Hi, I'd like us to build a folding quadcopter for surveyors and inspection crews. One person drives to site, opens it by hand without tools, flies a job, changes batteries and flies again. We sell through dealers, about 300 a year. It's a premium product, so cost comes after endurance and reliability, but dealers must be able to change a damaged motor on the bench without unsoldering anything.

It has to lift 3 kg. Payloads come on our existing quick-release shoe, which runs in a dovetail slot 41 mm wide at the top, 35 mm at the mouth and 12 mm deep, and has a row of contacts on top. Allow for cameras that hang 250 mm below the mount, and for centres of mass that vary by 40 mm fore and aft. Without a payload I want 54 minutes in the hover, on a budget of 860 W. Ready to fly without payload it may weigh 10 kg at most. Open, it has to fit a 1.5 m square landing pad. Folded, with the landing gear off, it goes into a case measuring 400 x 460 x 250 mm inside. It works in drizzle and dust, so IP43. Changing batteries must not shut down the electronics, and the batteries must charge on the 22.2 V six-cell chargers our dealers stock.

We have our own mills, lathes, router, saws and assembly benches, plus printers for prototypes. Outside we can call on casting, forging, extrusion, sheet metal, moulding in plastic and rubber, springs, die cutting, circuit boards, plating and painting, and the usual catalogue suppliers.

**Design reasoning**

**What the brief loads onto the airframe**

At the limits the aircraft weighs 10 + 3 = 13 kg, so each rotor hovers at 13 x 9.81 / 4 = 32 N. I size for 50 N a rotor, which gives 200 / 128 = 1.6 times the weight. Two more cases are my own assumptions. A 3 g landing puts 13 x 9.81 x 3 / 2 = 191 N on each leg. Gusts and handling put 20 N sideways on a rotor.

**1. Large two-blade propellers that fold**

For a given thrust, ideal hover power falls as diameter rises: 450 mm propellers would need a quarter more power than 564 mm ones. Front and rear rotors stand 578 mm apart, so 564 mm leaves 14 mm between the discs in plan. Open size is 1,320 x 1,140 mm. A rigid 564 mm propeller is longer than any side of the case, so each blade turns on a steel sleeve 21 mm from the shaft.

**2. Arms on two levels, rear motors hanging**

Folded, both arms on a side lie about 120 mm from the centreline. On one level they would collide, so the rear tubes sit 42 mm below the front ones. An upright rear motor and propeller would stand 65 mm above its tube's axis, into the front arm. The rear motors therefore hang, with propellers below. The rear arms fold first. Plug-off arms would also pack small, but they add power connectors to open and dirty at every job.

**3. Tubes sized by what goes inside**

The speed controller's barrel is 19.5 mm across and lies in the arm. A 20 x 18 mm tube can't take it; a 25 x 23 mm carbon tube can. Bending at the front socket's mouth is 50 N x 258 mm = 12.9 N m, over 435 mm³: 30 MPa. Each rotor leans 2.5 degrees about its arm for yaw authority.

**4. A hinge without play, held by a hook**

A threaded collar would lock the joint, but takes several turns and collects grit. I use a fork, a knuckle and a sprung hook.
- At the front joint face the moment is 50 x 0.303 = 15.2 N m. If the 6 mm hinge screw takes it all, each ear sees 15.2 / 0.029 = 524 N, or at most 15 MPa on its bore.
- The side load gives 20 x 0.303 = 6.1 N m. The hook pulls 37.5 mm from the hinge, so it carries 160 N. Its pull passes through the lever's pivot and can't open it.
- Two set screws in the joint face remove play at the open stop. A disc spring on a sliding sleeve removes end play, and its friction, about 1 N m by estimate, keeps a folded arm in.

**5. Flat decks around the arm roots**

Each root is 38 mm high and clamped between two decks, which take the front moment as 15.2 / 0.038 = 400 N in their planes. Side webs join the decks. The decks are 2 mm phenolic laminate: it insulates next to boards and packs, and passes radio. Carbon sheet would be stiffer; that is the price.

**6. Two packs, so one always supplies**

A single pack would need a second small battery to bridge the change. Two packs of 22.2 V and 20 Ah hold 888 Wh. Cells of 4.25 Ah instead of 5 would hold 755 Wh, or 53 minutes to empty even at 860 W. With one pack lost the motors may still draw 100 A, so the cells are of a type that bears 100 / 4 = 25 A each, which many of 5 Ah don't. Five cells in parallel instead of four would add a quarter of 3.7 kg of cells, about 0.9 kg, and break the 10 kg limit on my mass tally below. A half-disc latch holds both packs; a quarter turn either way frees one and keeps the other.

**7. Drive margins**

| | Needed | Available |
|---|---|---|
| Torque, 13 kg hover | 1.25 x 32 / 50 = 0.80 N m | 0.9 N m rated |
| Torque, full thrust | 1.25 N m | 1.6 N m peak |
| Controller current, full thrust | 135 / 4 = 34 A | 50 A |
| Branch fuse, full thrust | 34 A | 40 A |

Each motor has its own 40 A blade fuse on the power board, because the packs' fuses let 100 A through and a damaged lead would burn. At 80 A it opens within 5 s. Until then 80 x 80 x 0.0083 = 53 W go into each metre of 14 AWG lead, and warm it by about 40 °C.

The propeller is screwed straight to the outrunner's bell, whose 6 mm shaft runs in two 696 bearings. An end screw keeps the shaft in against the front rotors' lift and the hanging rear rotors' weight.

**8. A payload mount that slides, with a backup for the rubber**

A carriage slides 45 mm in two acetal rails. Four rubber isolators carry the dovetail. If the rubber tears, four posts with washers catch the load 1.5 mm lower. The jaws end 296 mm above ground.

**9. Legs that come off**

The legs are 20 x 18 mm carbon tubes leaning 23 degrees, each held by one thumb screw. At the socket's mouth a 3 g landing gives 191 N x 135 mm = 26 N m, or 75 MPa in the aluminium ferrule's 17.8 x 14 mm neck. The tube sees about 88 MPa where the ferrule ends inside it.

**10. Keeping water and grit out**

The canopy overlaps the chassis by 4.5 mm. Gaps around the front arm roots and leg sockets stay under 1 mm, and the air filters' slots are 0.9 mm. The reliefs at the ends of the belly's slots are 1 mm wide and open 0.8 mm at most, with the web against one side of its slot; 1.7 mm wide, they would open 1.15 mm and let a 1 mm wire in. The front motor mounts drain through 2 mm holes, each under a mesh with 0.75 mm openings. Foam seals the top cover and the battery plugs.

**11. Leads through a moving joint**

Two power leads and a signal lead run inside each arm. At the hinge they lie in a 10 mm corrugated conduit that slides into the tube. Beyond it, 67 mm of slack feeds the 51 mm that folding draws. Phase leads end in a plug, and their slot in the mount is open to the tip, so the motor slides off with its leads.

**Making 300 a year**

- Decks, webs and strips: routed laminate, with slots relieved at their ends by a 1 mm cutter so that square tabs seat.
- Roots, sockets, mounts, spine, propeller yokes and battery latch: milled 6061, anodised; no tooling, and threads go straight into metal.
- Latch levers and propeller straps: laser-cut 6061. Bulkhead: laser-cut and folded 5052.
- Shafts, spacers and sleeves: turned 303 stainless. Motor bases, bells and leg ferrules: turned 6061. Fin cleats: sawn 6061 bar.
- Canopy, cover, bezel, tip housings and antenna stubs: moulded ASA. Thermoforming would make the canopy's skin but not the bosses for its inserts.
- Chassis, skid tees and blades: moulded PA6-GF30. Battery cases and lids: flame-retardant PC-ABS. Lenses: PC.
- Payload rails and dovetail: sawn from extrusions, then drilled or milled.
- Skid caps and panel bung: moulded EPDM. Gaskets: die-cut foam. Latch springs: coiled 304 stainless. Power, payload and light boards: FR4, placed and soldered.
- Bought: carbon tubes, motor parts, bearings, controllers, fuses, cell blocks, avionics, isolators and fasteners.

**Assembly and service**

1. Build the middle deck with battery guides, spine, webs and roots.
2. Add the bulkhead with the power board, then chassis and leg sockets.
3. Bond and build the arms, hang them, and plug in their leads while belly and top are open.
4. Close the belly, then top deck, avionics tray, canopy, gasket and cover.
5. Fit payload carriage, legs, propellers, packs and battery latch.

To change a motor: remove three tip screws, hold the tip housing aside, pull the phase plug, remove four motor screws, lift the motor and slide it outward, then move the propeller to the new one.

**Check against the brief**

| Target | Verdict |
|---|---|
| 3 kg payload | Thrust 1.6 times weight by estimate; to be tested |
| 54 min at 860 W | Missed: 888 / 860 = 62 min to empty at 8.5 kg, but 888 / 1,020 = 52 min at 9.5 kg, before any reserve |
| 10 kg | Design mass 8.5 kg, but my tally with cables is about 9.5 kg; to be weighed |
| 1.5 m square | Met: 1,320 x 1,140 mm |
| Case 400 x 460 x 250 mm | Met: about 360 x 410 x 225 mm, with the legs off and the blades laid back along their arms |
| 250 mm payload | Met: 296 mm |
| 40 mm balance | Travel is 45 mm, but the dovetail's middle stays 74 to 119 mm ahead of the rotors' middle; trim with 3 kg to be tested |
| Shoe | Slot cut to its profile; the contacts' layout is to be checked against the shoe |
| No tools on site | Met: hooks, thumb screws and a hand latch |
| Battery change under power | Two packs feed one bus; to be tested |
| 22.2 V chargers | Six cells in series fit; an adapter lead for the packs' sockets is still to be designed |
| IP43 | Missed: the motors are vented, where a 1 mm wire must not enter; the rest to be tested |
| Motor change without soldering | Met |
| Cost | Not costed; the many moulds weigh heavily at 300 a year |

Weak spots:
- **Endurance.** Hover power rises with mass to the power 1.5. At 9.5 kg it is about 1,020 W and 52 minutes. To hover on 860 W the aircraft must shed about 1 kg, which has to be found part by part.
- **Motors.** Hover at 13 kg uses 89% of rated torque if all four share the load evenly; a nose-heavy payload leaves the front pair less. With 3 kg carried 119 mm ahead and the rest balanced on the rotors' middle, each front motor needs about a tenth more: 0.88 of its 0.9 N m. Where the empty aircraft balances must be worked out before release; if that is more than about 10 mm ahead of the middle, the carriage has to move aft.
- **Blade roots.** They bend at about 50 MPa at full thrust and need a fatigue test. The centrifugal pull and the notch of the pivot hole come on top. Both are still to be added up, and the root thickened if the sum is more than moist PA6-GF30 bears in fatigue.
- **Skid tubes.** One cap taking a leg's whole landing load puts about 210 MPa in the tube; drop-test it. It also bends the leg fore and aft by 191 N x 158 mm = 30 N m. With the 26 N m sideways that makes about 40 N m, or 116 MPa in the ferrule's neck; the notch at its pin hole remains to be calculated.
- **Motor branches.** A fault that draws little more than 40 A may take minutes to open its fuse. How hot the leads then get in the hinge's conduit is to be tested, and so is that the fuses hold at full thrust on a hot day and break a dead short.
- **Openings.** Whether water still runs out through the mesh under the front motor mounts is to be tested. Closing the motors would cost them their cooling: may they stay open if they pass a spray and dust test of their own?

The model that follows still carries the 1 kg too much and has vented motors. Both hold up its release, because you asked for the flying time and for IP43. So do the tests of the motor fuses, because of the fire risk, and the empty aircraft's balance, because of the front motors' thin margin.

design.py (build123d, millimetres) builds the pieces and their assembly, and ends with product, the parts list, where each made piece names the folder of its shop programs. Part 1 of 5:

FILE: design.py
"""Folding industrial quadcopter: 905 mm diagonal, two hot-swap packs, 3 kg payload. The nose points to -y."""

import functools
import math
from typing import NamedTuple

from build123d import *


# Threads and holes
PITCH = {2: 0.4, 2.5: 0.45, 3: 0.5, 4: 0.7, 5: 0.8}
TAP_DRILL = {2.5: 2.05, 3: 2.5, 4: 3.3, 5: 4.2}
CLEAR = {2.5: 2.9, 3: 3.4, 4: 4.5}
RUN_OUT = 2.5  # drilled depth under a blind thread
LEAD_IN = 0.4
PIN_D, PIN_HOLE, PIN_CLEAR = 3, 2.97, 3.1
DOWEL_D, DOWEL_L, DOWEL_HOLE, DOWEL_CLEAR = 2.5, 6, 2.48, 2.55  # two locate each root and leg socket on the middle deck
UP, DOWN, EAST, WEST, AFT, FORE = (0, 0, 1), (0, 0, -1), (1, 0, 0), (-1, 0, 0), (0, 1, 0), (0, -1, 0)
SIDES = (1, -1)

# Decks, by the height of their undersides
DECK_T = 2
BELLY_Z, MID_Z, TOP_Z, TRAY_Z = 348, 388, 428, 460
DECK_GAP = MID_Z - BELLY_Z - DECK_T
DECK_HALF = 72.5
COLUMN_X, COLUMN_Y = 66, (-112, -58)  # standoff columns
WEB_X, WEB_Y, WEB_TABS, WEB_TOE, TAB_L = 36, (-166, 52), (-84, -38, 32), -146, 16
FIN_Y, FIN_L, FIN_TAB_L, WEB_HOLE_D, WEB_HOLE_PITCH = -128, 44, 24, 24, 35  # the web rises to the top deck and takes the front arms' moment
CLEAT_W, CLEAT_L, CLEAT_BOLT_Y, CLEAT_SCREW_Y = 8, 40, 6, 15  # ties the fin to the top deck
SLOT_WIDER, SLOT_PLAY, SLOT_RELIEF, TAB_H = 0.2, 0.15, 1, DECK_T - 0.2  # the reliefs open 0.8 at most beside a tab, for IP43
WINDOW_CORNER, LEG_NOTCH_X, DRAIN_GAP = 4, (66.2, 69.2), 0.8
BAY_FRONT, BAY_REAR = -62, 174
STRIP_T, STRIP_TAB_L, STRIP_RELIEF, STRIP_RAMP = 4, 10, 0.9, (6, 1.5)  # the packs' strips stand on edge in slots, so their height is a routed size
GUIDE_H, GUIDE_SPAN, GUIDE_Y, GUIDE_TABS = 3, 37, (-56, BAY_REAR - 1), (-40, 40, 150)
KEEPER_H, KEEPER_X, KEEPER_Y, KEEPER_TABS = 2.5, 50, (-58, 64), (-40, 30)  # 0.9 above the pack's lid
TRAY_SLOT = (48, -92)
FAN_Y, FAN, FAN_SCREW, AIR_D, AIR_OUTLET = -80, (40, 40, 10), 16, 34, (24, 26)  # air comes in at the belly and leaves down through the tray, over the packs
FILTER_D, FILTER_T, FILTER_SLOT, FILTER_PITCH = 39, 0.5, 0.9, 1.4

# Arms. In an arm's own frame x runs out along the tube, z points to the motor's side, and the hinge lies at +y on the right arms.
ARM_D, ARM_BORE, GLUE = 25, 23, 0.2
FRONT_ROTOR, REAR_ROTOR = (378, -288, 410), (321, 287, 368)
FRONT_SWEEP, REAR_SWEEP = -20, 36
FRONT_REACH, REAR_REACH = 303, 288  # joint face to rotor axis
FRONT_FOLD, REAR_FOLD = 110, 126
CANT = 2.5  # each rotor leans about its arm, for yaw authority
HINGE_Y, HINGE_R, HINGE_D, BUSH_D, BUSH_FLANGE = 20, 7.5, 6, 8, 1
FORK_PLAY, THRUST_D, THRUST_PLAY, THRUST_LIFT, THRUST_FLANGE = 0.5, 9, 0.03, 0.5, 1.5  # a sleeve slides in the lower ear and presses the knuckle to the upper one
DISC_D, DISC_BORE, DISC_T, DISC_FITTED = 15, 5.2, 0.7, 0.85  # 800 N on the sleeve give 1 N m of friction, which keeps a folded arm in
WAVE_T, WAVE_GAP = 0.5, 0.7  # spring washers: flat, and as fitted
ROOT_TOP, ROOT_BOTTOM, EAR_BOTTOM, EAR_T = 18, -20, -17, 6
ROOT_FRONT, ROOT_L, ROOT_SKIN = -24, 48, 2
ROOT_SIDE, ROOT_FLANK = [(-34, -12, 6), (-28, ROOT_FRONT)], [(-20, HINGE_Y + HINGE_R, 6), (-29, 21, 6)]
ROOT_SCREWS, ROOT_EAR_SCREW, ROOT_THREAD = [(-42, -7), (-42, 16)], (-20, 21.5), 8
ROOT_DOWELS = [(-36.8, -7.3), (-25.5, 19.3)]
FORK_FLOOR, FORK_SIDE, FORK_R = -11.3, 5, 3.5
HORN_ALONG, HORN_NECK, HORN_T, HORN_TOP = (18, 23, 29), 3.5, 6, 5  # stops the folded arm
JOINT_GAP, SET_SCREWS, SET_THREAD = 0.2, [(-18, s * 9.5) for s in SIDES], 6  # the open stop, above and below the hook, set until it has no play
ROOT_LEAD_Y, ROOT_LEAD_D, LEAD_BUSH_L, THROAT_BORE = -7, 20, 9, 17  # passes an XT60 plug; a split bush then grips the conduit and its leads
CLEVIS_Y, CLEVIS_HALF, CLEVIS_L, CLEVIS_FLOOR = -38, 8, 27, -25
SOCKET_L, SOCKET_R, SOCKET_DEPTH, SOCKET_CONE, SOCKET_THROAT, SOCKET_GAP = 45, 14.5, 38, 21, 20, 1
FRONT_KEY_X, REAR_KEY_X = 14, 22  # a screw's dog enters the tube and sets the cant; the other hole is the glue port
KEY_TOP, KEY_L, DOG_D, DOG_L = 16.5, 5, 2.5, 1.25
LEVER_T, LEVER_PLAY, LEVER_BORE, LEVER_PIVOT, LEVER_SWING = 5, 0.4, 3.03, (-5, -33), 12
CATCH, CATCH_TOP, CATCH_SLOT, CATCH_FLOOR = (13, -18), 6, (-5, 28), -14.2
BUTTON_X, LEVER_BACK = -17, -39
PIN_SCREW_Z, PIN_SCREW_L = 5.3, 3  # a set screw in each cheek locks the lever's pin
SPRING_D, SPRING_WIRE, SPRING_FITTED, SPRING_FREE, SPRING_COILS, SPRING_SEAT = 5, 0.7, 10.5, 13, 7, 2.5  # 9 N shut, 19 N pressed

# Motor mount and arm tip, from the rotor axis
MOUNT_MOUTH, MOUNT_STEP, MOUNT_END, MOUNT_SEAT, MOUNT_PIN_X = -42, -20, 21, -12, -30
SLEEVE_R, MOUNT_R, MOUNT_TOP, FLANGE_T = 15.5, 16.5, 20, 4
LIP_R, LIP_L = 14.8, 6
DRAIN_X, DRAIN_D, DRAIN_MESH_D = 7, 2, 6  # under a mesh on the front arms, and plugged on the rear ones, where it faces up
ESC_BAY, ESC_BAY_Z, ESC_BAY_R, ESC_BAY_FLOOR = 28, (-11, 12.5), 5.5, -9
ESC_HEAD, ESC_D, ESC_L, ESC_TOP = (26, 12), 19.5, 70, 7.5  # the controller's head lies in the bay, its barrel with the capacitors in the tube
ESC_SCREW_X, ESC_THREAD, SPOT_D, SPOT_DEPTH = -6, 6.5, 6.2, 0.6  # one screw draws the head onto the bay's floor, which cools it
PHASE_PLUG, PHASE_PLUG_Z, PHASE_PITCH, LAMP_PLUG, LAMP_PLUG_AT = (20, 8, 6), -5, 6, (5, 4, 4), (-7, 3.5)  # both on the head's face
TIP_SCREWS, TIP_THREAD, TIP_POST = [(10, 15.7), (-10, 15.7), (0, -13.7)], 6, 5.8
TIP_L, TIP_WALL, TIP_RIM, TIP_FLOOR, TIP_BOTTOM, TIP_FOOT, LENS_T = 11, 1.5, 1, 2, -26, 12.5, 1.5
STUB_SCREWS, STUB_BOSS = [(5.5, -21), (-5.5, -21)], 7
TIP_WAY_Y, TIP_WAY_D = -4, 13  # passes the lamp's plug and the coaxial lead
LIGHT_SCREWS, LIGHT_Y, LIGHT_Z, LIGHT_BOARD = [(9, 0), (-9, 0)], 2.5, 5.5, (25, 18, 1)
SMALL_PILOT, SMALL_CLEAR, COAX_D, COAX_Z = 1.7, 2.4, 4, 6
STUB_WALL, STUB_TAB, STUB_TAB_HALF, STUB_TAB_H = 1.6, 3.6, 8.2, 8.5
STUB_ROWS = [(0, 4.1, 15.4, 19), (-7, 5, 13, 15), (-48, 6.7, 8.5, 9)]  # depth, centre and length along the arm, width

# Motor, from its mounting face
BASE_D, BASE_T, PILOT_D, PILOT_H, MOTOR_PCD, MOTOR_HOLES = 56, 4, 20, 1.5, 48, (60, 120, 240, 300)
PHASE_R, PHASE_D, BASE_VENTS, BASE_VENT_D = 16.3, 7, [(0, 19), (-19, 0), (0, -19)], 10
PHASE_LEAD_D, PHASE_LEAD_R, PHASE_BUSH_L, RUBBER_GRIP = 2.4, 1.7, 7, 0.4
STATOR_D, STATOR_BORE, STATOR_Z, STATOR_H, SLOTS, POLES = 58, 22, 7.5, 8, 24, 28
BEARING_BORE, BEARING_D, BEARING_W, RACE_D, SHOULDER_D = 6, 15, 5, 8.4, 13  # 696
BEARING_Z = (-PILOT_H, STATOR_Z + STATOR_H - BEARING_W)
SPACER_L, STATOR_LEDGE_D, BEARING_SEAT = BEARING_Z[1] - BEARING_Z[0] - BEARING_W, 25, BEARING_D - 0.015
FLOATING_SEAT = BEARING_D + 0.02  # the lower bearing finds its place against a wave washer and is bonded there
BELL_D, BELL_BORE, BELL_Z, BELL_ROOF, BELL_TOP, BELL_CHAMFER, BELL_BREAK = 66, 64, 4, 19.3, 21.5, 2, 0.3
RING_Z, RING_H, RING_LEDGE_D, HUB_D, HUB_Z = 6, 11, 61, 26, 17
VENTS, VENT_R, VENT_SPOKE, VENT_CORNER = 6, (15.5, 28), 5, 3
SHAFT_HEAD_D, SHAFT_HEAD_H, SHAFT_PRESS, SHAFT_END, SHAFT_THREAD, SHAFT_WASHER = 9, 2, 0.02, -1.2, 7, 1

# Propeller, 564 across: 22 N at 3,000 rpm, 50 N at 4,500 rpm and 1.25 N m
PIVOT_R, YOKE_PCD = 21, 18
YOKE_D, YOKE_W, YOKE_H, YOKE_T, YOKE_SEAT, YOKE_CBORE = 27, 16, 11.5, 6, 5.5, 6
STRAP_T, SHIM_T, SHIM_D = 2.5, 0.5, 18
BLADE_T, BLADE_R, SLEEVE_D, SLEEVE_BORE, BLADE_BORE, BLADE_STOW, TRAILING_T = 6, 11, 8, 4.2, 8.2, 90, 0.8
FRONT_SWING, REAR_SWING = (148, -109), (127, -125)  # leading and trailing edge first, until the blade meets strap or yoke
SLEEVE_H = BLADE_T + 2 * SHIM_T + WAVE_T
YOKE_TOP = BELL_TOP + YOKE_H
BLADE_Z = YOKE_TOP + SHIM_T + BLADE_T / 2
BLADE_ROWS = [  # radius, leading edge, trailing edge, thickness, pitch angle, droop, how far the section has become an aerofoil
    (21, 10, -10, 5.6, 0, 0, 0), (30, 10, -11.5, 5.6, 0, 0, 0), (39, 10, -15.5, 5.4, 6, 0, 0.3), (49, 10.5, -23, 5, 16, 0, 0.7), (63, 11, -31, 4.5, 22, 0, 1),
    (84, 12, -35, 4.1, 20, 0, 1), (110, 12, -35, 3.8, 17, 0, 1), (140, 12, -29, 3.4, 14, -0.5, 1), (175, 12, -23, 3.1, 12, -1, 1), (210, 11, -19, 2.7, 10.5, -1.5, 1),
    (238, 10, -17, 2.4, 9.5, -2, 1), (255, 9, -16, 2.2, 9, -2.5, 1), (266, 6, -16, 2, 8.5, -2, 1), (273, -1, -17, 1.7, 8, 0, 1), (278, -8, -19, 1.4, 7.5, 3, 1), (281, -14, -21, 1.2, 7, 6, 1)]
CAMBER = 0.035

# Canopy, top cover and chassis
WALL, DRAFT = 2, 1
NOSE_Y, NOSE_HALF, CHEEK_Y, BODY_HALF, TAIL_Y, CORNER_R, TAIL_R = -200, 58, -160, 78, 80, 8, 55
SEAM_Z, CANOPY_TOP, LEDGE_W, BAY_TOP = 428.5, 502, 18, 459
COVER_Z, SHOULDER_Z, ROOF_Z, SHOULDER_R, CROWN = 503, 513, 516, 5, (7, 21)
COVER_POSTS, COVER_INSERTS = [(56, -174), (COLUMN_X, COLUMN_Y[0]), (57, 53)], [(COLUMN_X, -140), (COLUMN_X, -44)]
WELL_D, WELL_Z, WELL_FOOT = 6.6, 507, 6.4
GASKET_T, GASKET_EDGES, GASKET_HOLE = 1.5, (1.8, 21), 7
CANOPY_GATE_Y, GASKET_RELIEF = -80, (13, 12, 2)  # inset, length and corner of the cut-outs round the canopy's two gate marks, inside the sealing line
INSERT_D, INSERT_L, INSERT_BOSS = 4, 4, 7.5
ACCESSORY = [(44, -159), (-44, -159), (44, 46), (-44, 46), (29, -63), (-29, -63), (29, -11), (-29, -11), (0, -11)]
DOME_Y, DOME_D, DOME_TOP_D, DOME_H, DOME_BLEND = -130, 76, 62, 4, 10
STROBE_Y, STROBE_STEM, STATUS, STATUS_D = 45, 16, (16, -50), 3.2
PLINTH_D, PLINTH_TOP_D, PLINTH_Z = 52, 44, 517
CAMERA_Z, CAMERA_HOLE, CAMERA_SCREW, LENS_D = 463, 16, 19, 13
BEZEL, BEZEL_TIP_D, BEZEL_H, BEZEL_WALL, BEZEL_DROP = (24, 30), 25, 15, 1.5, 2
BEZEL_PAD, BEZEL_PAD_Y, BEZEL_PAD_H = (4, 2), -29.2, 1.4  # for the gate, at the rim's lowest point and facing the ground
SWITCH_AT, SWITCH_HOLE, PORT_AT, PORT_HOLE = (-12, 490), 12.2, (20, 488), 6.5
BELLY_PORT, COAX_RISER, COAX_HOLE = (44, 30), (56.5, TRAY_SLOT[1]), 9  # the pass-through for a payload's antenna
CHASSIS_Z, CHASSIS_TOP, CHASSIS_WALL = BELLY_Z + DECK_T, 433, 1.8
CHASSIS_LOW = [(51.7, -180.2), (74, -131), (74, 62.5)]
CHASSIS_CHIN, CHIN_Z = [(52, -180.5), (74.25, -136), (74.25, 62.75)], 364
CHASSIS_HIGH = [(56.5, -197.5), (75.5, -159.5), (75.5, 64)]
CHASSIS_BOSSES, BOSS_D, BOSS_H, BOSS_PILOT = [(69.5, 58)], 6.5, 12, 2.4
CHIN_SCREW, CHIN_BLOCK = (46.5, 357), (6, 6, 10)
NOTCH_GAP, NOTCH_DRAFT, GROMMET_AT, GROMMET_HOLE = 0.5, 0.6, (24, 373), 20  # the gaps round roots and leg sockets stay under 1 mm, for IP43
SHUT_OFF, FACET_Y, FACET_TURN, NOTCH_LIP = 3.5, -153, 14, 1.2  # a facet behind each front root and lips inside each leg notch lean so far, and the mould's halves meet on them
CHASSIS_GATE_Y, GATE_POCKET = -60, (5, 11, 0.5)  # in the belly deck, under the chassis's two gate marks

# Landing gear
LEG_D, LEG_BORE, LEG_LEAN, SKID_D, SKID_BORE, SKID_X, SKID_L = 20, 18, 23, 14, 12, 227, 332
CAP_D, CAP_L, CAP_END, CAP_GRIP = 26, 28, 6, 0.6
CAP_RINGS, CAP_RING_W, CAP_RING_DEPTH = (11, 17), 2, 0.4
SKID_Z = CAP_D / 2
TEE_L, TEE_WALL, TEE_H, TEE_FLOOR, TEE_PIN = 44, 2.5, 29, 9, 17
TEE_BEAD, TEE_BEAD_W = 0.8, 3  # round each of its three mouths
TEE_FOOT = SKID_D / 2 + TEE_WALL + TEE_BEAD
LEG_MOUTH, FERRULE_L, FERRULE_PLUG, FERRULE_BORE, LOCK_AT, LOCK_FLAT = 345, 44, 28, 14, 10, 8.5  # along the leg from the skid
FERRULE_PLAY, LOCK_SEAT_D, FERRULE_PIN = 0.06, 5.2, -14
NOTCH_AT, NOTCH_FLARE = 41, 1.2  # the ferrule's end forks over a pin in the socket, either way round
LEG_BOSS, LEG_WEB, LOCK_HALF, LEG_HEEL, LEG_SCREWS, LEG_TOP_SCREWS = 12.5, 5, 16, 44, (49, 60), (49, 65)
LEG_DOWELS = [(63, s * 9) for s in SIDES]

# Payload carriage
RAIL_Y, RAIL_L, RAIL_Z, RAIL_IN, RAIL_OUT, GROOVE_X = -85, 130, 326, 56, 78, 61
PLATE_T, SLIDE_Z, SLIDE_PLAY, SLIDE_TRAVEL, RAIL_STOP, STOP_SCREW_D, STOP_SCREW_DEPTH = 2.5, 332, 0.3, 45, 60, 2.2, 14
DAMPER_X, DAMPER_Y, DAMPER_D, DAMPER_H = 44, (-152, -56), 14, 12
HANGER_Z = SLIDE_Z - DAMPER_H - PLATE_T
GUARD_X, GUARD_Y, GUARD_L, GUARD_HOLE, GUARD_WASHER = 38, (-138, -70), 16, 8, (12, 1)  # posts pass free through the slide plate, and catch the payload 1.5 lower
DOVETAIL_Y, DOVETAIL_L, DOVETAIL_HALF, DOVETAIL_T, DOVETAIL_WEB, JAW_H = -150, 62, 24, 9.5, 2, 12
DOVETAIL_ROOT, DOVETAIL_MOUTH, DOVETAIL_SCREWS = 20.5, 17.5, [(s * 17, y) for s in SIDES for y in (7, 55)]
JAW_SCREW_Y, JAW_SCREW_Z, END_STOP_Z, END_STOP_THREAD = 12, -13, -6, 9
JAW_SCREW_L, JAW_TRAVEL, JAW_HANDLE = 6, 2.2, 10  # backed off, the tip is clear of the slot; the handle turns 1.3 under the guard screw's head
PLUNGER_D, PLUNGER_L, PLUNGER_COLLAR, PLUNGER_PIN, PLUNGER_STROKE = 5, 3.5, 5, 2.5, 3.5  # pulled, the pin is flush with its body and clear of the slot
DOVETAIL_POCKET, DOVETAIL_FLARE, FLARE_R = (30, 50), 1.5, 0.3
CONTACT_Y, CONTACT, CONTACT_WAYS, CONTACT_PITCH, CONTACT_PROUD = 22, (35, 10), 16, 2, 1.6  # one row near the stop; with 0.3 of play in the milled slot a shoe sinks 0.6

# Battery bay
PACK_X, PACK_W, PACK_H, PACK_WALL, LID_T, PACK_DRAFT, CASE_FILLET = 38.6, 68.8, 63.6, 1.2, 1.5, 0.55, 0.8
LID_LAP, LID_BOND = 6, 0.1  # the lid's skirt is bonded into the case: 3,500 mm2 in shear
RUNNER_W, RUNNER_H, RUNNER_PLAY, RUNNER_END = 1.2, 1.8, 0.4, 12
VENT_HOLE, VENT_BORE, VENT_FLANGE, VENT_BARB = 20, 17, (26, 1.5), (21, 0.9)  # in the rear wall; it bursts at 0.1 bar, a quarter of what the walls bear
PACK_GAP, PACK_OVERRUN, PACK_GASKET = 1.8, 0.4, (31, 18, 3.2)  # 1/8 inch foam: the squeezed gasket seals the plug and presses the pack against the latch
PACK_L, PACK_Z = BAY_REAR - BAY_FRONT - PACK_GAP, MID_Z + DECK_T + GUIDE_H
CELL_D, CELL_L, CELL_PITCH, CELL_Y, PACK_BOARD_Y = 21.7, 71, 21.85, 15.8, (12.3, 14.3)  # 21700 at its largest, sleeved, with insulating paper between
TERMINAL_X, TERMINAL_W, TERMINAL_THREAD = 26, 9, 8  # the cell block's two copper lugs, to which the pack board is screwed, 1.5 off the cells' insulated ends
SENSE_Y, SENSE_Z, SENSE_SOCKET_H, TAP_PLUG, THERMISTOR_PLUG = 8.8, 46, 6, (11, 5, 4), (7, 5, 4)  # seven cell taps, two thermistors
PLUG_Z, PLUG, PLUG_PIN, SIGNAL_PIN, SIGNAL_PINS = 425, (22, 9), (4, 11), (1, 6), (-2.6, 0, 2.6)
SOCKET_CUP, SOCKET_FLOAT, SOCKET_FACE, SOCKET_FUNNEL = (27, 14), 1, 0.3, 1.2
SPINE_T, SPINE_RIB, SPINE_LOW, SPINE_FEET, SPINE_HEADS = 7, 4, 430.5, (-28, 54, 114, 165), (-28, 54)
LATCH_Y, LATCH_Z, LATCH_R, LATCH_T, LATCH_PIN, LATCH_THREAD = BAY_REAR - 0.15, 413, 22, 7.3, 4, 9
LATCH_PLATE, LATCH_CAM, LATCH_FIN, LATCH_SWING = 4, 1.2, (4, 7, 13), 90  # the fin's width, start and height
LATCH_STOP_R, LATCH_STOP_L, LATCH_STOP_PROUD, LATCH_GROOVE = 8, 8, 2, (3.2, 2.5)
DETENT_R, DETENT_L, DETENT_BALL, DETENT_SEAT, DETENT_LIFT = 14, 9, 2.5, 2, 0.5
MAGNET_R, MAGNET, MAGNET_SUNK = 19.5, (3, 2), 0.2  # with the fin up, the latch's magnet faces a Hall switch on the spine
SENSOR, SENSOR_GAP, SENSOR_SCREWS, SENSOR_LEAD_Y, SENSOR_LEAD_D, SENSOR_HOLE = (6, 34, 4), 0.5, (144, 152), 70, 1.6, 7
BULKHEAD_T, BULKHEAD_FLANGE, BULKHEAD_SCREW, CLINCH_D, WINDOW_R, WINDOW_PLAY = 1.5, 21, (55, -77), 4.2, 2.4, 0.8
TRAY_HALF = 75  # tray, bulkhead and middle deck shut the bay off from the electronics, half a millimetre from the shells
BULKHEAD_EDGE = [(DECK_HALF, MID_Z + 7), (73.2, CHASSIS_TOP + 1), (TRAY_HALF, CHASSIS_TOP + 1)]
POWER_BOARD, POWER_HOLES, POWER_STANDOFF = (136, 60, 1.6), [(x, y) for x in (-63, 0, 63) for y in (-25, 25)], 8

# Avionics
AUTOPILOT_Y, AUTOPILOT_SCREWS = -65, [(s * 24, t * 23) for s in SIDES for t in SIDES]
RECEIVER_Y, RECEIVER_EAR, RECEIVER_POST = (DOME_Y, 1), 39, 25
COMPUTER_Y, COMPUTER_SCREWS = -135, [(28, 13), (-28, -13)]
RADIO_Y, RADIO_SCREWS = -138, [(17, 24), (-17, -24)]
BEACON_X, BEACON_Y, BEACON_SCREWS = -28, 56, [(11, 0), (-11, 0)]
LASER_Y, LASER_SCREWS, LASER_WINDOW = 42, [(15, 0), (-15, 0)], (20, 12)
PORT_PITCH, CARRIER_PORT_Z, COMPUTER_PORT_Z, LAMP_PORT_X, LATCH_PORT_X, UPLINK_X = 20, 8.5, 6, 30, 10, -12
RADIO_PORTS = [(16, -162), (-16, -162), (0, -158), (2, -122)]  # right and left antenna, data, supply
PANEL_Y, PANEL, PANEL_SCREWS, PANEL_POST, PANEL_WINDOW = 4, (56, 52, 1.6), [(24, 0), (-24, 0)], 10, (38, 30)
BUNG_FLANGE, BUNG_WALL, BUNG_GRIP, BUNG_LIP, BUNG_FLOOR, BUNG_TAB, BUNG_PLAY = 1.5, 1.5, 0.5, 1, 1, (12, 7), 0.6
BUNG_SLIT = 2 * BUNG_GRIP  # the window squeezes it shut

# Sockets on the boards, from each board's middle
MOTOR_SOCKET_X, MOTOR_SOCKET_Y, SIGNAL_BESIDE = (48, -48, 24, -24), -17, 10  # XT60, in the order of the arms
XT60, XT60_PINS, XT60_PLUG = (8.2, 15.6, 16), 7.2, 8
MOTOR_FUSE, FUSE_PLACES = (22, 7, 20), [(24, 10), (24, 20)]  # a blade fuse in its holder; two on each side of the computer's lead
POWER_PORTS = {"autopilot A": (51.5, 22), "autopilot B": (-50, 22), "motor stop": (43, 15.2), "power button": (-43, 15.2), "computer": (0, 11),
               "fan": (-9.6, -8), "radio": (0, -8), "laser": (11.5, -8), "payload": (0, -16.5)}
PANEL_PORTS = {"supply": (5, 7), "uplink": (UPLINK_X, 7), "dovetail power": (0, 6), "dovetail data": (0, -6)}
OUTLET_AT, XT30 = (13, -7), (5.2, 10.2)  # the payload's two outlets
BOARD_R, PLUG_PIN_X, POWER_PIN_HOLE, LIGHT_LEAD_Y = 2, 6, 4.5, -6

# Leads
BEND = 3.5  # radius of a cable's bends, in diameters
DOVETAIL_LEADS = {"dovetail power": 3.5, "dovetail data": 3}
LOOM_Y = -3  # where an arm's leads cross the joint
LOOM = {"plus": (3.2, -0.4, 1.7), "signal": (2.5, 2, 0), "minus": (3.2, -0.4, -1.7), "coax": (1.4, -2.2, 0)}  # diameter, and y and z in the bundle
CONDUIT_D, CONDUIT_BORE, CONDUIT_X = 10, 7, (-6, 66)  # slit corrugated nylon, fast in the root: it bows to R 23 round the hinge, and pushes itself back into the tube
COIL_X, COIL_R, COIL_TURNS = (72, 208), 9.5, 3  # beyond it the leads lie slack by 67, and a fold draws out 51


class Arm(NamedTuple):
    name: str
    hand: int  # 1 on the right, -1 on the left
    rear: bool  # a rear arm is a front one upside down
    blade_angle: float  # where the propeller stands, from x

    @property
    def reach(self):
        return REAR_REACH if self.rear else FRONT_REACH

    @property
    def heading(self):
        sweep = REAR_SWEEP if self.rear else FRONT_SWEEP
        return sweep if self.hand > 0 else 180 - sweep

    @property
    def flip(self):
        return -1 if self.rear else 1

    @property
    def spin(self):
        """1 if the rotor turns anticlockwise, seen from above."""
        return -self.hand * self.flip

    @property
    def root(self):
        x, y, z = REAR_ROTOR if self.rear else FRONT_ROTOR
        return Pos(self.hand * x, y, z) * Rot(Z=self.heading) * Rot(X=180 * self.rear) * Pos(-self.reach, 0, 0)

    @property
    def tip(self):
        return self.root * Pos(self.reach, 0, 0) * Rot(X=CANT * self.spin)

    @property
    def housing(self):
        return self.tip * Location(Plane((MOUNT_END, 0, 0), x_dir=AFT, z_dir=EAST))

    @property
    def motor(self):
        return self.tip * Pos(Z=MOUNT_TOP)

    @property
    def rotor(self):
        return self.motor * Rot(Z=(self.blade_angle - self.heading) * self.flip)

    @property
    def pivots(self):
        return [self.rotor * Rot(Z=turn) * Pos(PIVOT_R, 0, 0) for turn in (0, 180)]

    def at(self, x, y, z=0):
        return self.root * Pos(x, self.hand * y, z)


ARMS = [Arm("front right", 1, False, 46), Arm("front left", -1, False, -43), Arm("rear right", 1, True, -42), Arm("rear left", -1, True, 41)]
FRONT, REAR = ARMS[:2], ARMS[2:]


def polar(r, angle, about=(0, 0)):
    return about[0] + r * math.cos(math.radians(angle)), about[1] + r * math.sin(math.radians(angle))


def both(points):
    """Each point and its mirror image across x = 0."""
    return [(s * x, y) for x, y in points for s in SIDES]


def symmetric(half):
    """A whole outline from its right half, given from front to rear."""
    return [*half, *((-p[0], *p[1:]) for p in reversed(half))]


def level(points, z):
    return [(x, y, z) for x, y in points]


def plan(arm, points):
    """Points of an arm's frame as seen from above; a third number, a corner's radius, is kept."""
    return [(*tuple(arm.at(*p[:2]).position)[:2], *p[2:]) for p in points]


def outline(points, radius=0):
    """A face through (x, y) or (x, y, corner radius)."""
    if sum(a[0] * b[1] - a[1] * b[0] for a, b in zip(points, [*points[1:], points[0]])) < 0:
        points = points[::-1]
    corners, ends, edges = [Vector(*p[:2]) for p in points], [], []
    for k, (p, corner) in enumerate(zip(points, corners)):
        back, on = (corners[k - 1] - corner).normalized(), (corners[(k + 1) % len(points)] - corner).normalized()
        r, half = p[2] if len(p) > 2 else radius, math.radians(back.get_angle(on)) / 2
        ends.append((corner + back * (r / math.tan(half)), corner + on * (r / math.tan(half))))
        if r:
            edges.append(Edge.make_three_point_arc(ends[k][0], corner + (back + on).normalized() * (r / math.sin(half) - r), ends[k][1]))
        edges.append(k)
    runs = [(ends[k][1], ends[(k + 1) % len(ends)][0]) for k in range(len(ends))]
    return Face(Wire([Edge.make_line(*runs[e]) if isinstance(e, int) else e for e in edges]))


def rectangle(x0, x1, y0, y1, radius=0):
    return outline([(x0, y0), (x1, y0), (x1, y1), (x0, y1)], radius)


def prism(face, z0, z1, mode=Mode.ADD, plane=Plane.XY, taper=0):
    """Extrudes a face of the plane from z0 to z1 along its normal."""
    solid = extrude(face, abs(z1 - z0), taper=taper, mode=Mode.PRIVATE).solid()
    return add(plane * Pos(Z=z0) * (solid if z1 > z0 else solid.mirror(Plane.XY)), mode=mode)


def rod(at, way, d, length, mode=Mode.ADD, draft=0):
    """A round boss or hole from a point, or from each of a list; draft makes it narrower toward its far end."""
    with Locations(*(Plane(p, z_dir=way) for p in (at if isinstance(at, list) else [at]))):
        if draft:
            return Cone(d / 2, d / 2 - length * math.tan(math.radians(draft)), length, align=(Align.CENTER, Align.CENTER, Align.MIN), mode=mode)
        return Cylinder(d / 2, length, align=(Align.CENTER, Align.CENTER, Align.MIN), mode=mode)


def hole(at, way, d, depth, draft=0):
    rod(at, way, d, depth, Mode.SUBTRACT, draft)


def tapped(at, way, d, depth):
    """A blind thread and the drilled run-out beneath it."""
    hole(at, way, d, depth)
    hole(at, way, TAP_DRILL[d], depth + RUN_OUT)


def lead_in(at, way, d):
    hole(at, way, d + 2 * LEAD_IN, LEAD_IN, 45)


def turned(profile, mode=Mode.ADD, axis=Axis.Z):
    """Revolves (radius, height) points about z, or (length, radius) points about x."""
    return revolve(Plane.XZ * outline(profile), axis, mode=mode)


def block(x0, x1, y0, y1, z0, z1, radius=0, mode=Mode.ADD):
    return prism(rectangle(x0, x1, y0, y1, radius), z0, z1, mode)


# ---------------------------------------------------------------- Canopy, cover and chassis


def canopy_corners(inset, corner=None):
    """The canopy's outline, set in from the one at its seam."""
    lean = math.atan2(CHEEK_Y - NOSE_Y, BODY_HALF - NOSE_HALF)
    corner = corner or max(CORNER_R - inset, 3)
    return symmetric([(NOSE_HALF - inset * math.tan(lean / 2), NOSE_Y + inset, corner), (BODY_HALF - inset, CHEEK_Y + inset * math.tan(math.pi / 4 - lean / 2), corner),
                      (BODY_HALF - inset, TAIL_Y - inset, TAIL_R - inset)])


def canopy_plan(inset, corner=None):
    return outline(canopy_corners(inset, corner))


def drawn_in(z):
    return (z - SEAM_Z) * math.tan(math.radians(DRAFT))


def canopy_wall(side, y, z):
    """A place on the canopy's side, its z pointing out."""
    return Pos(side * (BODY_HALF - drawn_in(z)), y, z) * Rot(Y=side * (90 - DRAFT))


NOSE_FACE = Pos(0, NOSE_Y + drawn_in(CAMERA_Z), CAMERA_Z) * Rot(X=90 - DRAFT)


@functools.cache
def canopy_skin():
    with BuildPart() as skin:
        prism(canopy_plan(0), SEAM_Z, CANOPY_TOP, taper=DRAFT)
    return skin.part


@functools.cache
def canopy_room():
    """What the core forms: the inside, the opening in the ledge, the screw holes and the way for the packs."""
    ledge = CANOPY_TOP - WALL
    with BuildPart() as room:
        prism(canopy_plan(WALL), SEAM_Z, ledge, taper=DRAFT)
        fillet(room.edges().group_by(Axis.Z)[-1], WALL / 2)
        prism(canopy_plan(LEDGE_W), ledge, CANOPY_TOP, taper=DRAFT)
        prism(outline([(TAIL_Y - TAIL_R - 2, SEAM_Z), (TAIL_Y + 5, SEAM_Z), (TAIL_Y + 5, BAY_TOP), (TAIL_Y - TAIL_R + 2, BAY_TOP, 6)]), -BODY_HALF - 5, BODY_HALF + 5, plane=Plane.YZ)
        rod(level(both(COVER_POSTS), ledge), UP, CLEAR[3], WALL)
        hole(level(both(COVER_INSERTS), ledge), DOWN, INSERT_BOSS, INSERT_L, DRAFT)
        rod(level(both(COVER_INSERTS), ledge - INSERT_L), UP, INSERT_D, INSERT_L + WALL)
    return room.part


CANOPY_HOLES = [(NOSE_FACE * Pos(Y=-BEZEL_DROP), CAMERA_HOLE), *((NOSE_FACE * Pos(Y=s * CAMERA_SCREW), SMALL_CLEAR) for s in SIDES),
                *((canopy_wall(s, *SWITCH_AT), SWITCH_HOLE) for s in SIDES), (canopy_wall(1, *PORT_AT), PORT_HOLE)]


def make_canopy():
    with BuildPart() as canopy:
        add(canopy_skin())
        add(canopy_room(), mode=Mode.SUBTRACT)
        for place, d in CANOPY_HOLES:
            with Locations(place):
                Cylinder(d / 2, 3 * WALL, mode=Mode.SUBTRACT)
    return canopy.part


WELLS = both(COVER_POSTS + COVER_INSERTS)


def cover_body(inset):
    """Skirt, rounded shoulder, crown, receiver dome and the strobe's plinth, set in by a wall or not at all."""
    with BuildPart() as body:
        prism(canopy_plan(drawn_in(COVER_Z) + inset), COVER_Z, SHOULDER_Z - inset, taper=DRAFT)
        fillet(body.edges().group_by(Axis.Z)[-1], SHOULDER_R - inset)
        loft([Pos(Z=z - inset) * canopy_plan(edge, 3) for edge, z in zip(CROWN, (SHOULDER_Z, ROOF_Z))], ruled=True)
        with Locations((0, DOME_Y, ROOF_Z - inset)):
            Cone((DOME_D - inset) / 2, (DOME_TOP_D - inset) / 2, DOME_H, align=(Align.CENTER, Align.CENTER, Align.MIN))
        fillet(body.edges(Select.LAST).filter_by(GeomType.CIRCLE), DOME_BLEND)
        with Locations((0, STROBE_Y, SHOULDER_Z - inset)):
            Cone((PLINTH_D - inset) / 2, (PLINTH_TOP_D - inset) / 2, PLINTH_Z - SHOULDER_Z, align=(Align.CENTER, Align.CENTER, Align.MIN))
    return body.part


@functools.cache
def cover_skin():
    with BuildPart() as skin:
        add(cover_body(0))
        rod(level(WELLS, CANOPY_TOP), UP, WELL_FOOT, COVER_Z - CANOPY_TOP)
        hole(level(WELLS, WELL_Z), UP, WELL_D, ROOF_Z - WELL_Z + 1, -DRAFT)
        hole(level(ACCESSORY, ROOF_Z), DOWN, INSERT_D, INSERT_L + 1.5, 0.6 * DRAFT)
    return skin.part


@functools.cache
def cover_room():
    with BuildPart() as room:
        add(cover_body(WALL))
        hole(level(WELLS, WELL_Z - WALL), UP, WELL_D + 3, ROOF_Z - WELL_Z, -DRAFT)
        hole(level(WELLS, COVER_Z), UP, WELL_FOOT, WALL)
        hole(level(ACCESSORY, ROOF_Z - 1), DOWN, INSERT_BOSS, INSERT_L + 1.7, DRAFT)
        rod(level(WELLS, WELL_Z), DOWN, CLEAR[3], WELL_Z - CANOPY_TOP, draft=-DRAFT)
        rod((0, STROBE_Y, PLINTH_Z), DOWN, STROBE_STEM + 0.5, WALL)
        rod(level(both([STATUS]), ROOF_Z), DOWN, STATUS_D, WALL)
    return room.part


def make_top_cover():
    with BuildPart() as cover:
        add(cover_skin())
        add(cover_room(), mode=Mode.SUBTRACT)
    return cover.part


def gasket_opening():
    """The corners of the gasket's inner edge."""
    (nose, cheek, tail), (inset, length, r) = canopy_corners(GASKET_EDGES[1])[:3], GASKET_RELIEF
    edge, back, front, rear = tail[0], BODY_HALF - inset, CANOPY_GATE_Y - length / 2, CANOPY_GATE_Y + length / 2
    return symmetric([nose, cheek, *((x, y, r) for x, y in ((edge, front), (back, front), (back, rear), (edge, rear))), tail])


def make_cover_gasket():
    with BuildPart() as gasket:
        prism(canopy_plan(GASKET_EDGES[0]), 0, GASKET_T)
        prism(outline(gasket_opening()), 0, GASKET_T, Mode.SUBTRACT)
        with Locations(*WELLS):
            Hole(GASKET_HOLE / 2)
    return gasket.part


def bezel_body(inset):
    with BuildPart() as body:
        with BuildSketch():
            Ellipse(BEZEL[0] - 1.3 * inset, BEZEL[1] - 1.5 * inset)
        with BuildSketch(Plane.XY.offset(BEZEL_H - inset)), Locations((0, -BEZEL_DROP)):
            Circle(BEZEL_TIP_D / 2 - inset / 3)
        loft(ruled=True)
    return body.part


@functools.cache
def bezel_skin():
    with BuildPart() as skin:
        add(bezel_body(0))
        prism(rectangle(*centred(BEZEL_PAD, BEZEL_PAD_Y), 0.4), 0, BEZEL_PAD_H, taper=DRAFT)
        hole((0, -BEZEL_DROP, BEZEL_H), DOWN, BEZEL_TIP_D - 4, 0.5, 60)
    return skin.part


@functools.cache
def bezel_room():
    with BuildPart() as room:
        add(bezel_body(BEZEL_WALL))
        rod((0, -BEZEL_DROP, 0), UP, LENS_D + 0.3, BEZEL_H)
        for s in SIDES:
            hole((0, s * CAMERA_SCREW, 0), UP, 4.4, BEZEL_H, -DRAFT)
            rod((0, s * CAMERA_SCREW, 0), UP, SMALL_PILOT, 6.2)
    return room.part


def make_camera_bezel():
    with BuildPart() as bezel:
        add(bezel_skin())
        add(bezel_room(), mode=Mode.SUBTRACT)
    return bezel.part


def chassis_body(inset):
    def section(half, z):
        (x0, y0), (x1, y1), (_, y2) = half
        return Pos(Z=z) * outline(symmetric([(x0 - 0.62 * inset, y0 + inset), (x1 - inset, y1 + 0.24 * inset), (x1 - inset, y2 - inset)]), 5 - inset)

    with BuildPart() as body:
        loft([section(CHASSIS_LOW, CHASSIS_Z), section(CHASSIS_CHIN, CHIN_Z), section(CHASSIS_HIGH, CHASSIS_TOP)], ruled=True)
    return body.part


@functools.cache
def chassis_skin():
    with BuildPart() as skin:
        add(chassis_body(0))
        for s in SIDES:
            split(bisect_by=Plane(Pos(s * CHASSIS_HIGH[1][0], FACET_Y, CHASSIS_TOP) * Rot(Z=-s * FACET_TURN) * Rot(Y=s * (90 + SHUT_OFF))), keep=Keep.BOTTOM)
    return skin.part


@functools.cache
def chassis_room():
    """The inside, less a wedge behind each leg notch: the notch leaves two lips of it."""
    high, half = DECK_GAP + 2 * DECK_T, LEG_BOSS + NOTCH_GAP + NOTCH_LIP
    top = CHASSIS_HIGH[2][0] - CHASSIS_WALL - (CHASSIS_TOP - MID_Z - DECK_T) * math.tan(math.radians(DRAFT))
    lean, flare = (high * math.tan(math.radians(angle)) for angle in (SHUT_OFF, NOTCH_DRAFT))
    with BuildPart() as room:
        add(chassis_body(CHASSIS_WALL))
        for s in SIDES:
            loft([Pos(Z=z) * rectangle(s * x, s * BODY_HALF, -y, y) for x, y, z in ((top - lean, half + flare, CHASSIS_Z - 1), (top, half, CHASSIS_Z - 1 + high))], ruled=True, mode=Mode.SUBTRACT)
    return room.part


def root_notch(gap):
    """Follows the two sides of a front root, where it passes the chassis."""
    (x0, y0, r0), (x1, y1), (x2, y2, _), (x3, y3, r3) = *ROOT_SIDE, *ROOT_FLANK
    return outline([(-ROOT_L, y0 - gap), (x0 - 0.62 * gap, y0 - gap, r0 - gap), (x1 - 1.12 * gap + 3, y1 - 6), (0, y1 - 6), (0, y2 + gap), (x2 - gap / 3, y2 + gap), (x3 - gap / 3, y3 + gap, r3 - gap), (-ROOT_L, y3 + gap)])


def chassis_root_notches():
    """Open to the top: the front roots pass at the cheeks."""
    with BuildPart() as notches:
        loft([FRONT[0].root * Pos(Z=z - FRONT_ROTOR[2]) * root_notch(NOTCH_GAP + (z - MID_Z) * math.tan(math.radians(NOTCH_DRAFT))) for z in (MID_Z - 0.3, CHASSIS_TOP + 1)], ruled=True)
        mirror(about=Plane.YZ)
    return notches.part


@functools.cache
def chassis_bay_notch():
    """Open to the top: the packs pass at the rear."""
    high = CHASSIS_TOP + 1
    with BuildPart() as notch:
        prism(outline([(CHASSIS_LOW[2][1] - 8, MID_Z - 0.2), (TAIL_Y, MID_Z - 0.2), (TAIL_Y, high), (TAIL_Y - TAIL_R - 4, high)]), -100, 100, plane=Plane.YZ)
    return notch.part


@functools.cache
def chassis_leg_notches():
    """Open to the bottom, for the leg sockets."""
    half = LEG_BOSS + NOTCH_GAP
    with BuildPart() as notches:
        prism(outline(symmetric([(half + DECK_GAP * math.tan(math.radians(NOTCH_DRAFT)), CHASSIS_Z - 1), (half, MID_Z + NOTCH_GAP)])), -100, 100, plane=Plane.YZ)
    return notches.part


def chassis_pilots():
    with BuildPart() as pilots:
        rod(level(both(CHASSIS_BOSSES), CHASSIS_Z), UP, BOSS_PILOT, BOSS_H - 2, draft=DRAFT / 2)
    return pilots.part


def chassis_shell():
    with BuildPart() as shell:
        add(chassis_skin())
        add(chassis_room(), mode=Mode.SUBTRACT)
        rod(level(both(CHASSIS_BOSSES), CHASSIS_Z), UP, BOSS_D, BOSS_H, draft=DRAFT / 2)
        add([chassis_root_notches(), chassis_bay_notch(), chassis_leg_notches(), chassis_pilots()], mode=Mode.SUBTRACT)
    return shell.part


def make_chassis():
    with BuildPart() as chassis:
        add(chassis_shell())
        hole([(x, TAIL_Y, z) for x, z in both([GROMMET_AT])], FORE, GROMMET_HOLE, 30)
        hole([(x, NOSE_Y, z) for x, z in both([CHIN_SCREW])], AFT, CLEAR[3], 30)
    return chassis.part


# ---------------------------------------------------------------- Decks: carbon sheet


def shifted(points, y, x=0):
    return [(px + x, py + y) for px, py in points]


def root_holes(arms, ear=False):
    return [p for arm in arms for p in plan(arm, ROOT_SCREWS + [ROOT_EAR_SCREW] * ear)]


COLUMNS = both([(COLUMN_X, y) for y in COLUMN_Y])
CHIN_BLOCKS = both([(CHIN_SCREW[0], CHASSIS_LOW[0][1] + CHASSIS_WALL + CHIN_BLOCK[1] / 2)])
FAN_SCREWS = both([(FAN_SCREW, s * FAN_SCREW) for s in SIDES])
CLEAT_X, CLEAT_Z = WEB_X + (DECK_T + CLEAT_W) / 2, TOP_Z - CLEAT_W / 2
CLEAT_SCREWS = [(s * CLEAT_X, FIN_Y + t * CLEAT_SCREW_Y) for s in SIDES for t in SIDES]
WEB_HOLES = {CLEAR[3]: [(FIN_Y + s * CLEAT_BOLT_Y, CLEAT_Z - BELLY_Z - DECK_T) for s in SIDES]}
BELLY_HOLES = {CLEAR[4]: root_holes(REAR) + both([(x, 0) for x in LEG_SCREWS]),
               CLEAR[3]: [*COLUMNS, *CHIN_BLOCKS, *both(CHASSIS_BOSSES), *shifted(RADIO_SCREWS, RADIO_Y), *shifted(LASER_SCREWS, LASER_Y), *shifted(PANEL_SCREWS, PANEL_Y), *shifted(FAN_SCREWS, FAN_Y)]}
MID_HOLES = {CLEAR[4]: root_holes(ARMS, ear=True) + both([(x, 0) for x in LEG_TOP_SCREWS]) + [(0, y) for y in SPINE_FEET], CLEAR[3]: COLUMNS + both([BULKHEAD_SCREW]),
             DOWEL_CLEAR: [p for arm in ARMS for p in plan(arm, ROOT_DOWELS)] + both(LEG_DOWELS)}
TOP_HOLES = {CLEAR[4]: root_holes(FRONT), CLEAR[3]: COLUMNS[:2] + CLEAT_SCREWS + shifted(COMPUTER_SCREWS, COMPUTER_Y)}
TRAY_HOLES = {CLEAR[4]: [(0, y) for y in SPINE_HEADS], SENSOR_HOLE: [(0, SENSOR_LEAD_Y)],
              CLEAR[3]: both([*COVER_POSTS, BULKHEAD_SCREW, *((RECEIVER_EAR, y) for y in RECEIVER_Y)]) + shifted(AUTOPILOT_SCREWS, AUTOPILOT_Y) + shifted(BEACON_SCREWS, BEACON_Y, BEACON_X)}


def plate(edge, thickness, holes, windows=(), slots=()):
    """A routed plate. Windows are (x0, x1, y0, y1); slots (x, y, thickness, length) come in pairs, take the tabs of webs and strips, and are relieved at their ends."""
    with BuildPart() as sheet:
        with BuildSketch():
            add(edge)
            for d, points in holes.items():
                with Locations(*points):
                    Circle(d / 2, mode=Mode.SUBTRACT)
            for x0, x1, y0, y1 in windows:
                add(rectangle(x0, x1, y0, y1, WINDOW_CORNER), mode=Mode.SUBTRACT)
            for x, y, tab_t, length in slots:
                with Locations(*both([(x, y)])):
                    Rectangle(tab_t + SLOT_WIDER, length + SLOT_PLAY - SLOT_RELIEF, mode=Mode.SUBTRACT)
                    with GridLocations(0, length + SLOT_PLAY - SLOT_RELIEF, 1, 2):
                        SlotCenterToCenter(tab_t + 2 * SLOT_WIDER, SLOT_RELIEF, mode=Mode.SUBTRACT)
        extrude(amount=thickness)
    return sheet.part


def pair(x0, x1, y0, y1):
    return [(x0, x1, y0, y1), (-x1, -x0, y0, y1)]


def centred(size, y):
    return -size[0] / 2, size[0] / 2, y - size[1] / 2, y + size[1] / 2


BELLY_TABS, MID_TABS, TOP_TABS = [(y, TAB_L) for y in (WEB_TOE, *WEB_TABS)], [(FIN_Y, FIN_L), *((y, TAB_L) for y in WEB_TABS)], [(FIN_Y, FIN_TAB_L)]
GUIDE_X = [PACK_X + s * GUIDE_SPAN / 2 for s in SIDES]


def web_slots(tabs):
    return [(WEB_X, y, DECK_T, length) for y, length in tabs]


def strip_slots(xs, tabs):
    return [(x, y, STRIP_T, STRIP_TAB_L) for x in xs for y in tabs]


CHASSIS_GATES = both([(CHASSIS_LOW[1][0] - CHASSIS_WALL / 2, CHASSIS_GATE_Y)])

def make_belly_deck():
    """Goes on after the arms, from below, with radio, fan, laser and payload board. The gaps round the leg sockets drain the body."""
    (heel, face), web, boss = LEG_NOTCH_X, LEG_WEB + DRAIN_GAP, LEG_BOSS + DRAIN_GAP
    notch = [(heel, web, 2.1), (face, web, 0.5), (face, boss, 2.1), (77, boss)]
    edge = outline(symmetric([(53, -181), (77, -133), *((x, -y, *r) for x, y, *r in reversed(notch)), *notch, (77, 76), (53, 109)]), 3)
    with BuildPart() as deck:
        add(plate(edge, DECK_T, BELLY_HOLES | {PORT_HOLE: [BELLY_PORT], AIR_D: [(0, FAN_Y)]}, [centred(LASER_WINDOW, LASER_Y), centred(PANEL_WINDOW, PANEL_Y), (-30, 30, 72, 100)], web_slots(BELLY_TABS)))
        with BuildSketch(Plane.XY.offset(DECK_T)), Locations(*CHASSIS_GATES):
            SlotOverall(GATE_POCKET[1], GATE_POCKET[0], rotation=90)
        extrude(amount=-GATE_POCKET[2], mode=Mode.SUBTRACT)
    return deck.part


def panel_plan(grown):
    x0, x1, y0, y1 = centred(PANEL_WINDOW, 0)
    return rectangle(x0 - grown, x1 + grown, y0 - grown, y1 + grown, WINDOW_CORNER + grown)


OUTLETS = both([(OUTLET_AT[0], -OUTLET_AT[1])])


def make_panel_bung():
    """Shuts the window under the payload sockets. The dovetail's leads slip in through its slit once they are plugged; a payload's XT30 plugs pass through two ports."""
    (width, length), edge = BUNG_TAB, PANEL_WINDOW[1] / 2
    with BuildPart() as bung:
        prism(panel_plan(BUNG_FLANGE), -2 * BUNG_FLOOR, 0)
        block(-width / 2, width / 2, edge - 2, edge + BUNG_FLANGE + length, -2 * BUNG_FLOOR, 0, 2)
        prism(panel_plan(BUNG_GRIP), 0, DECK_T)
        prism(panel_plan(BUNG_LIP), DECK_T, DECK_T + 1.5, taper=35)
        prism(panel_plan(-BUNG_WALL), -BUNG_FLOOR, 2 * DECK_T, Mode.SUBTRACT)
        for name, d in DOVETAIL_LEADS.items():
            hole((PANEL_PORTS[name][0], -PANEL_PORTS[name][1], 0), DOWN, d + BUNG_PLAY, 2 * BUNG_FLOOR)
        block(-BUNG_SLIT / 2, BUNG_SLIT / 2, -edge - 2 * BUNG_FLANGE, -PANEL_PORTS["dovetail data"][1], -2 * BUNG_FLOOR, 2 * DECK_T, mode=Mode.SUBTRACT)
        with Locations(*OUTLETS):
            block(*centred(XT30, 0), -2 * BUNG_FLOOR, 0, 1, Mode.SUBTRACT)
    return bung.part


def make_middle_deck():
    ear = [(-28, -23), (-1, -23), (-1, 3), (-14, 8), (-14, 27)]
    edge = outline(symmetric([(49, -184), *plan(FRONT[0], [(-39.5, -11.8), (-34, -11.8), *ear, (-20, 27), (-29, 20.8), (-38, 20.8)]), (DECK_HALF, -141), (DECK_HALF, 70), *plan(REAR[0], [(-26, 27), *ear[:0:-1]]), (DECK_HALF, 142), (DECK_HALF, BAY_REAR)]), 2)
    windows = [(-28, 28, -168, -96), *pair(25, 51, 112, BAY_REAR - 11)]
    return plate(edge, DECK_T, MID_HOLES | {COAX_HOLE: [COAX_RISER]}, windows, web_slots(MID_TABS) + strip_slots(GUIDE_X, GUIDE_TABS))


def make_top_deck():
    return plate(outline(symmetric([(55, -193), (72, -159), (72, -105)]), 4), DECK_T, TOP_HOLES, [(-28, 28, -184, -160)], web_slots(TOP_TABS))


def make_avionics_tray():
    edge = outline(symmetric([(16, -172), (16, -194), (54.5, -194), (TRAY_HALF, -157), (TRAY_HALF, TAIL_Y - 3, TAIL_R - 3)]), 3)
    x, y = TRAY_SLOT
    return plate(edge, DECK_T, TRAY_HOLES | {AIR_D: both([AIR_OUTLET])}, [*pair(x - 16, x + 12, y - 8, y + 8), (-30, 30, -160, -108)], strip_slots([KEEPER_X], KEEPER_TABS))


def make_side_web():
    """Bonded to the middle deck; its tabs locate the belly and top decks, and a cleat on the fin takes the top deck's pull."""
    (y0, y1), relief, tab, top = WEB_Y, 1.5, TAB_H, 2 * DECK_GAP + DECK_T
    with BuildPart() as web:
        with BuildSketch():
            add(rectangle(y0, y1, 0, DECK_GAP))
            add(rectangle(FIN_Y - FIN_L / 2, FIN_Y + FIN_L / 2, DECK_GAP, top))
            for tabs, z, rise in ((BELLY_TABS, 0, -tab), (MID_TABS, DECK_GAP, tab), (TOP_TABS, top, tab)):
                for y, length in tabs:
                    add(rectangle(y - length / 2, y + length / 2, z, z + rise))
                    with Locations(*((y + s * (length / 2 + relief), z) for s in SIDES)):
                        Circle(relief, mode=Mode.SUBTRACT)
            with Locations(*((FIN_Y + k * WEB_HOLE_PITCH, DECK_GAP / 2) for k in range(5))):
                Circle(WEB_HOLE_D / 2, mode=Mode.SUBTRACT)
            with Locations(*WEB_HOLES[CLEAR[3]]):
                Circle(CLEAR[3] / 2, mode=Mode.SUBTRACT)
        extrude(amount=DECK_T)
    return web.part


def make_fin_cleat():
    with BuildPart() as cleat:
        Box(CLEAT_W, CLEAT_L, CLEAT_W)
        hole([(CLEAT_W / 2, s * CLEAT_BOLT_Y, 0) for s in SIDES], WEST, CLEAR[3], CLEAT_W)
        hole([(0, s * CLEAT_SCREW_Y, CLEAT_W / 2) for s in SIDES], DOWN, 3, CLEAT_W)
    return cleat.part


def strip(ends, height, tabs):
    """Seats dry on its deck, with a ramp for the pack at its rear end; only the tabs are bonded, in their slots."""
    (front, rear), (ramp_l, ramp_h) = ends, STRIP_RAMP
    with BuildPart() as guide:
        with BuildSketch():
            add(outline([(front, 0), (rear, 0), (rear, height - ramp_h), (rear - ramp_l, height), (front, height)]))
            for y in tabs:
                add(rectangle(y - STRIP_TAB_L / 2, y + STRIP_TAB_L / 2, -TAB_H, 0))
                with Locations(*((y + s * (STRIP_TAB_L / 2 + STRIP_RELIEF), 0) for s in SIDES)):
                    Circle(STRIP_RELIEF, mode=Mode.SUBTRACT)
        extrude(amount=STRIP_T)
    return guide.part


def make_guide_strip():
    return strip(GUIDE_Y, GUIDE_H, GUIDE_TABS)


def make_keeper_strip():
    return strip(KEEPER_Y, KEEPER_H, KEEPER_TABS)


# ---------------------------------------------------------------- Arm hinge and latch

HINGE = (0, HINGE_Y)
KNUCKLE_Z = (EAR_BOTTOM + EAR_T + FORK_PLAY + BUSH_FLANGE, ROOT_TOP - EAR_T - FORK_PLAY - BUSH_FLANGE)
THRUST_L = THRUST_LIFT + EAR_T + FORK_PLAY
TUBE_KEYS = [(FRONT_KEY_X, CANT * FRONT[0].spin), (REAR_KEY_X, CANT * REAR[0].spin)]  # place and lean, in a right socket
FLANK = 90 - math.degrees(math.atan2(HINGE_Y - SOCKET_R, SOCKET_L) + math.asin(HINGE_R / math.hypot(SOCKET_L, HINGE_Y - SOCKET_R)))  # where the socket's flank leaves its knuckle
SLOT_HALF = (LEVER_T + LEVER_PLAY) / 2


def handed(part, hand):
    return part if hand > 0 else mirror(part, Plane.XZ)


def fork_z(rear):
    """The fork's inner faces. Its play is on the sleeve's side, which on every arm is toward the ground."""
    return KNUCKLE_Z[0] - BUSH_FLANGE - FORK_PLAY * (not rear), KNUCKLE_Z[1] + BUSH_FLANGE + FORK_PLAY * rear


@functools.cache
def root_pocket():
    return outline([(-3, -21.5), (-3, 2.5), (-13, 2.5, 1), (-13, 16.5), (-33, 16.5, 6), (-37, 11.5, 4), (-ROOT_L - 10, 11.5, 0), (-ROOT_L - 10, -2.5, 0), (-36, -2.5, 4), (-27, -21.5)], 4.5)


def horn(fold):
    """The corners of the stop on which the socket's flank lands flat when the arm is folded."""
    def beside(along, back, r=0):
        return *polar(along, FLANK + fold - 90, polar(HINGE_R + back, FLANK + fold, HINGE)), r

    (ramp, near, far), ((x0, y0, _), (x1, y1, _)) = HORN_ALONG, ROOT_FLANK
    foot = (y0 - beside(0, HORN_NECK)[1]) / math.sin(math.radians(FLANK + fold - 90))
    return [beside(foot, HORN_NECK, 5.5), beside(ramp, HORN_NECK, 5.5), beside(near, 0), beside(far, 0), beside(far, HORN_T, 2.5), ((x0 + x1) / 2, (y0 + y1) / 2, 6), ROOT_FLANK[1]]
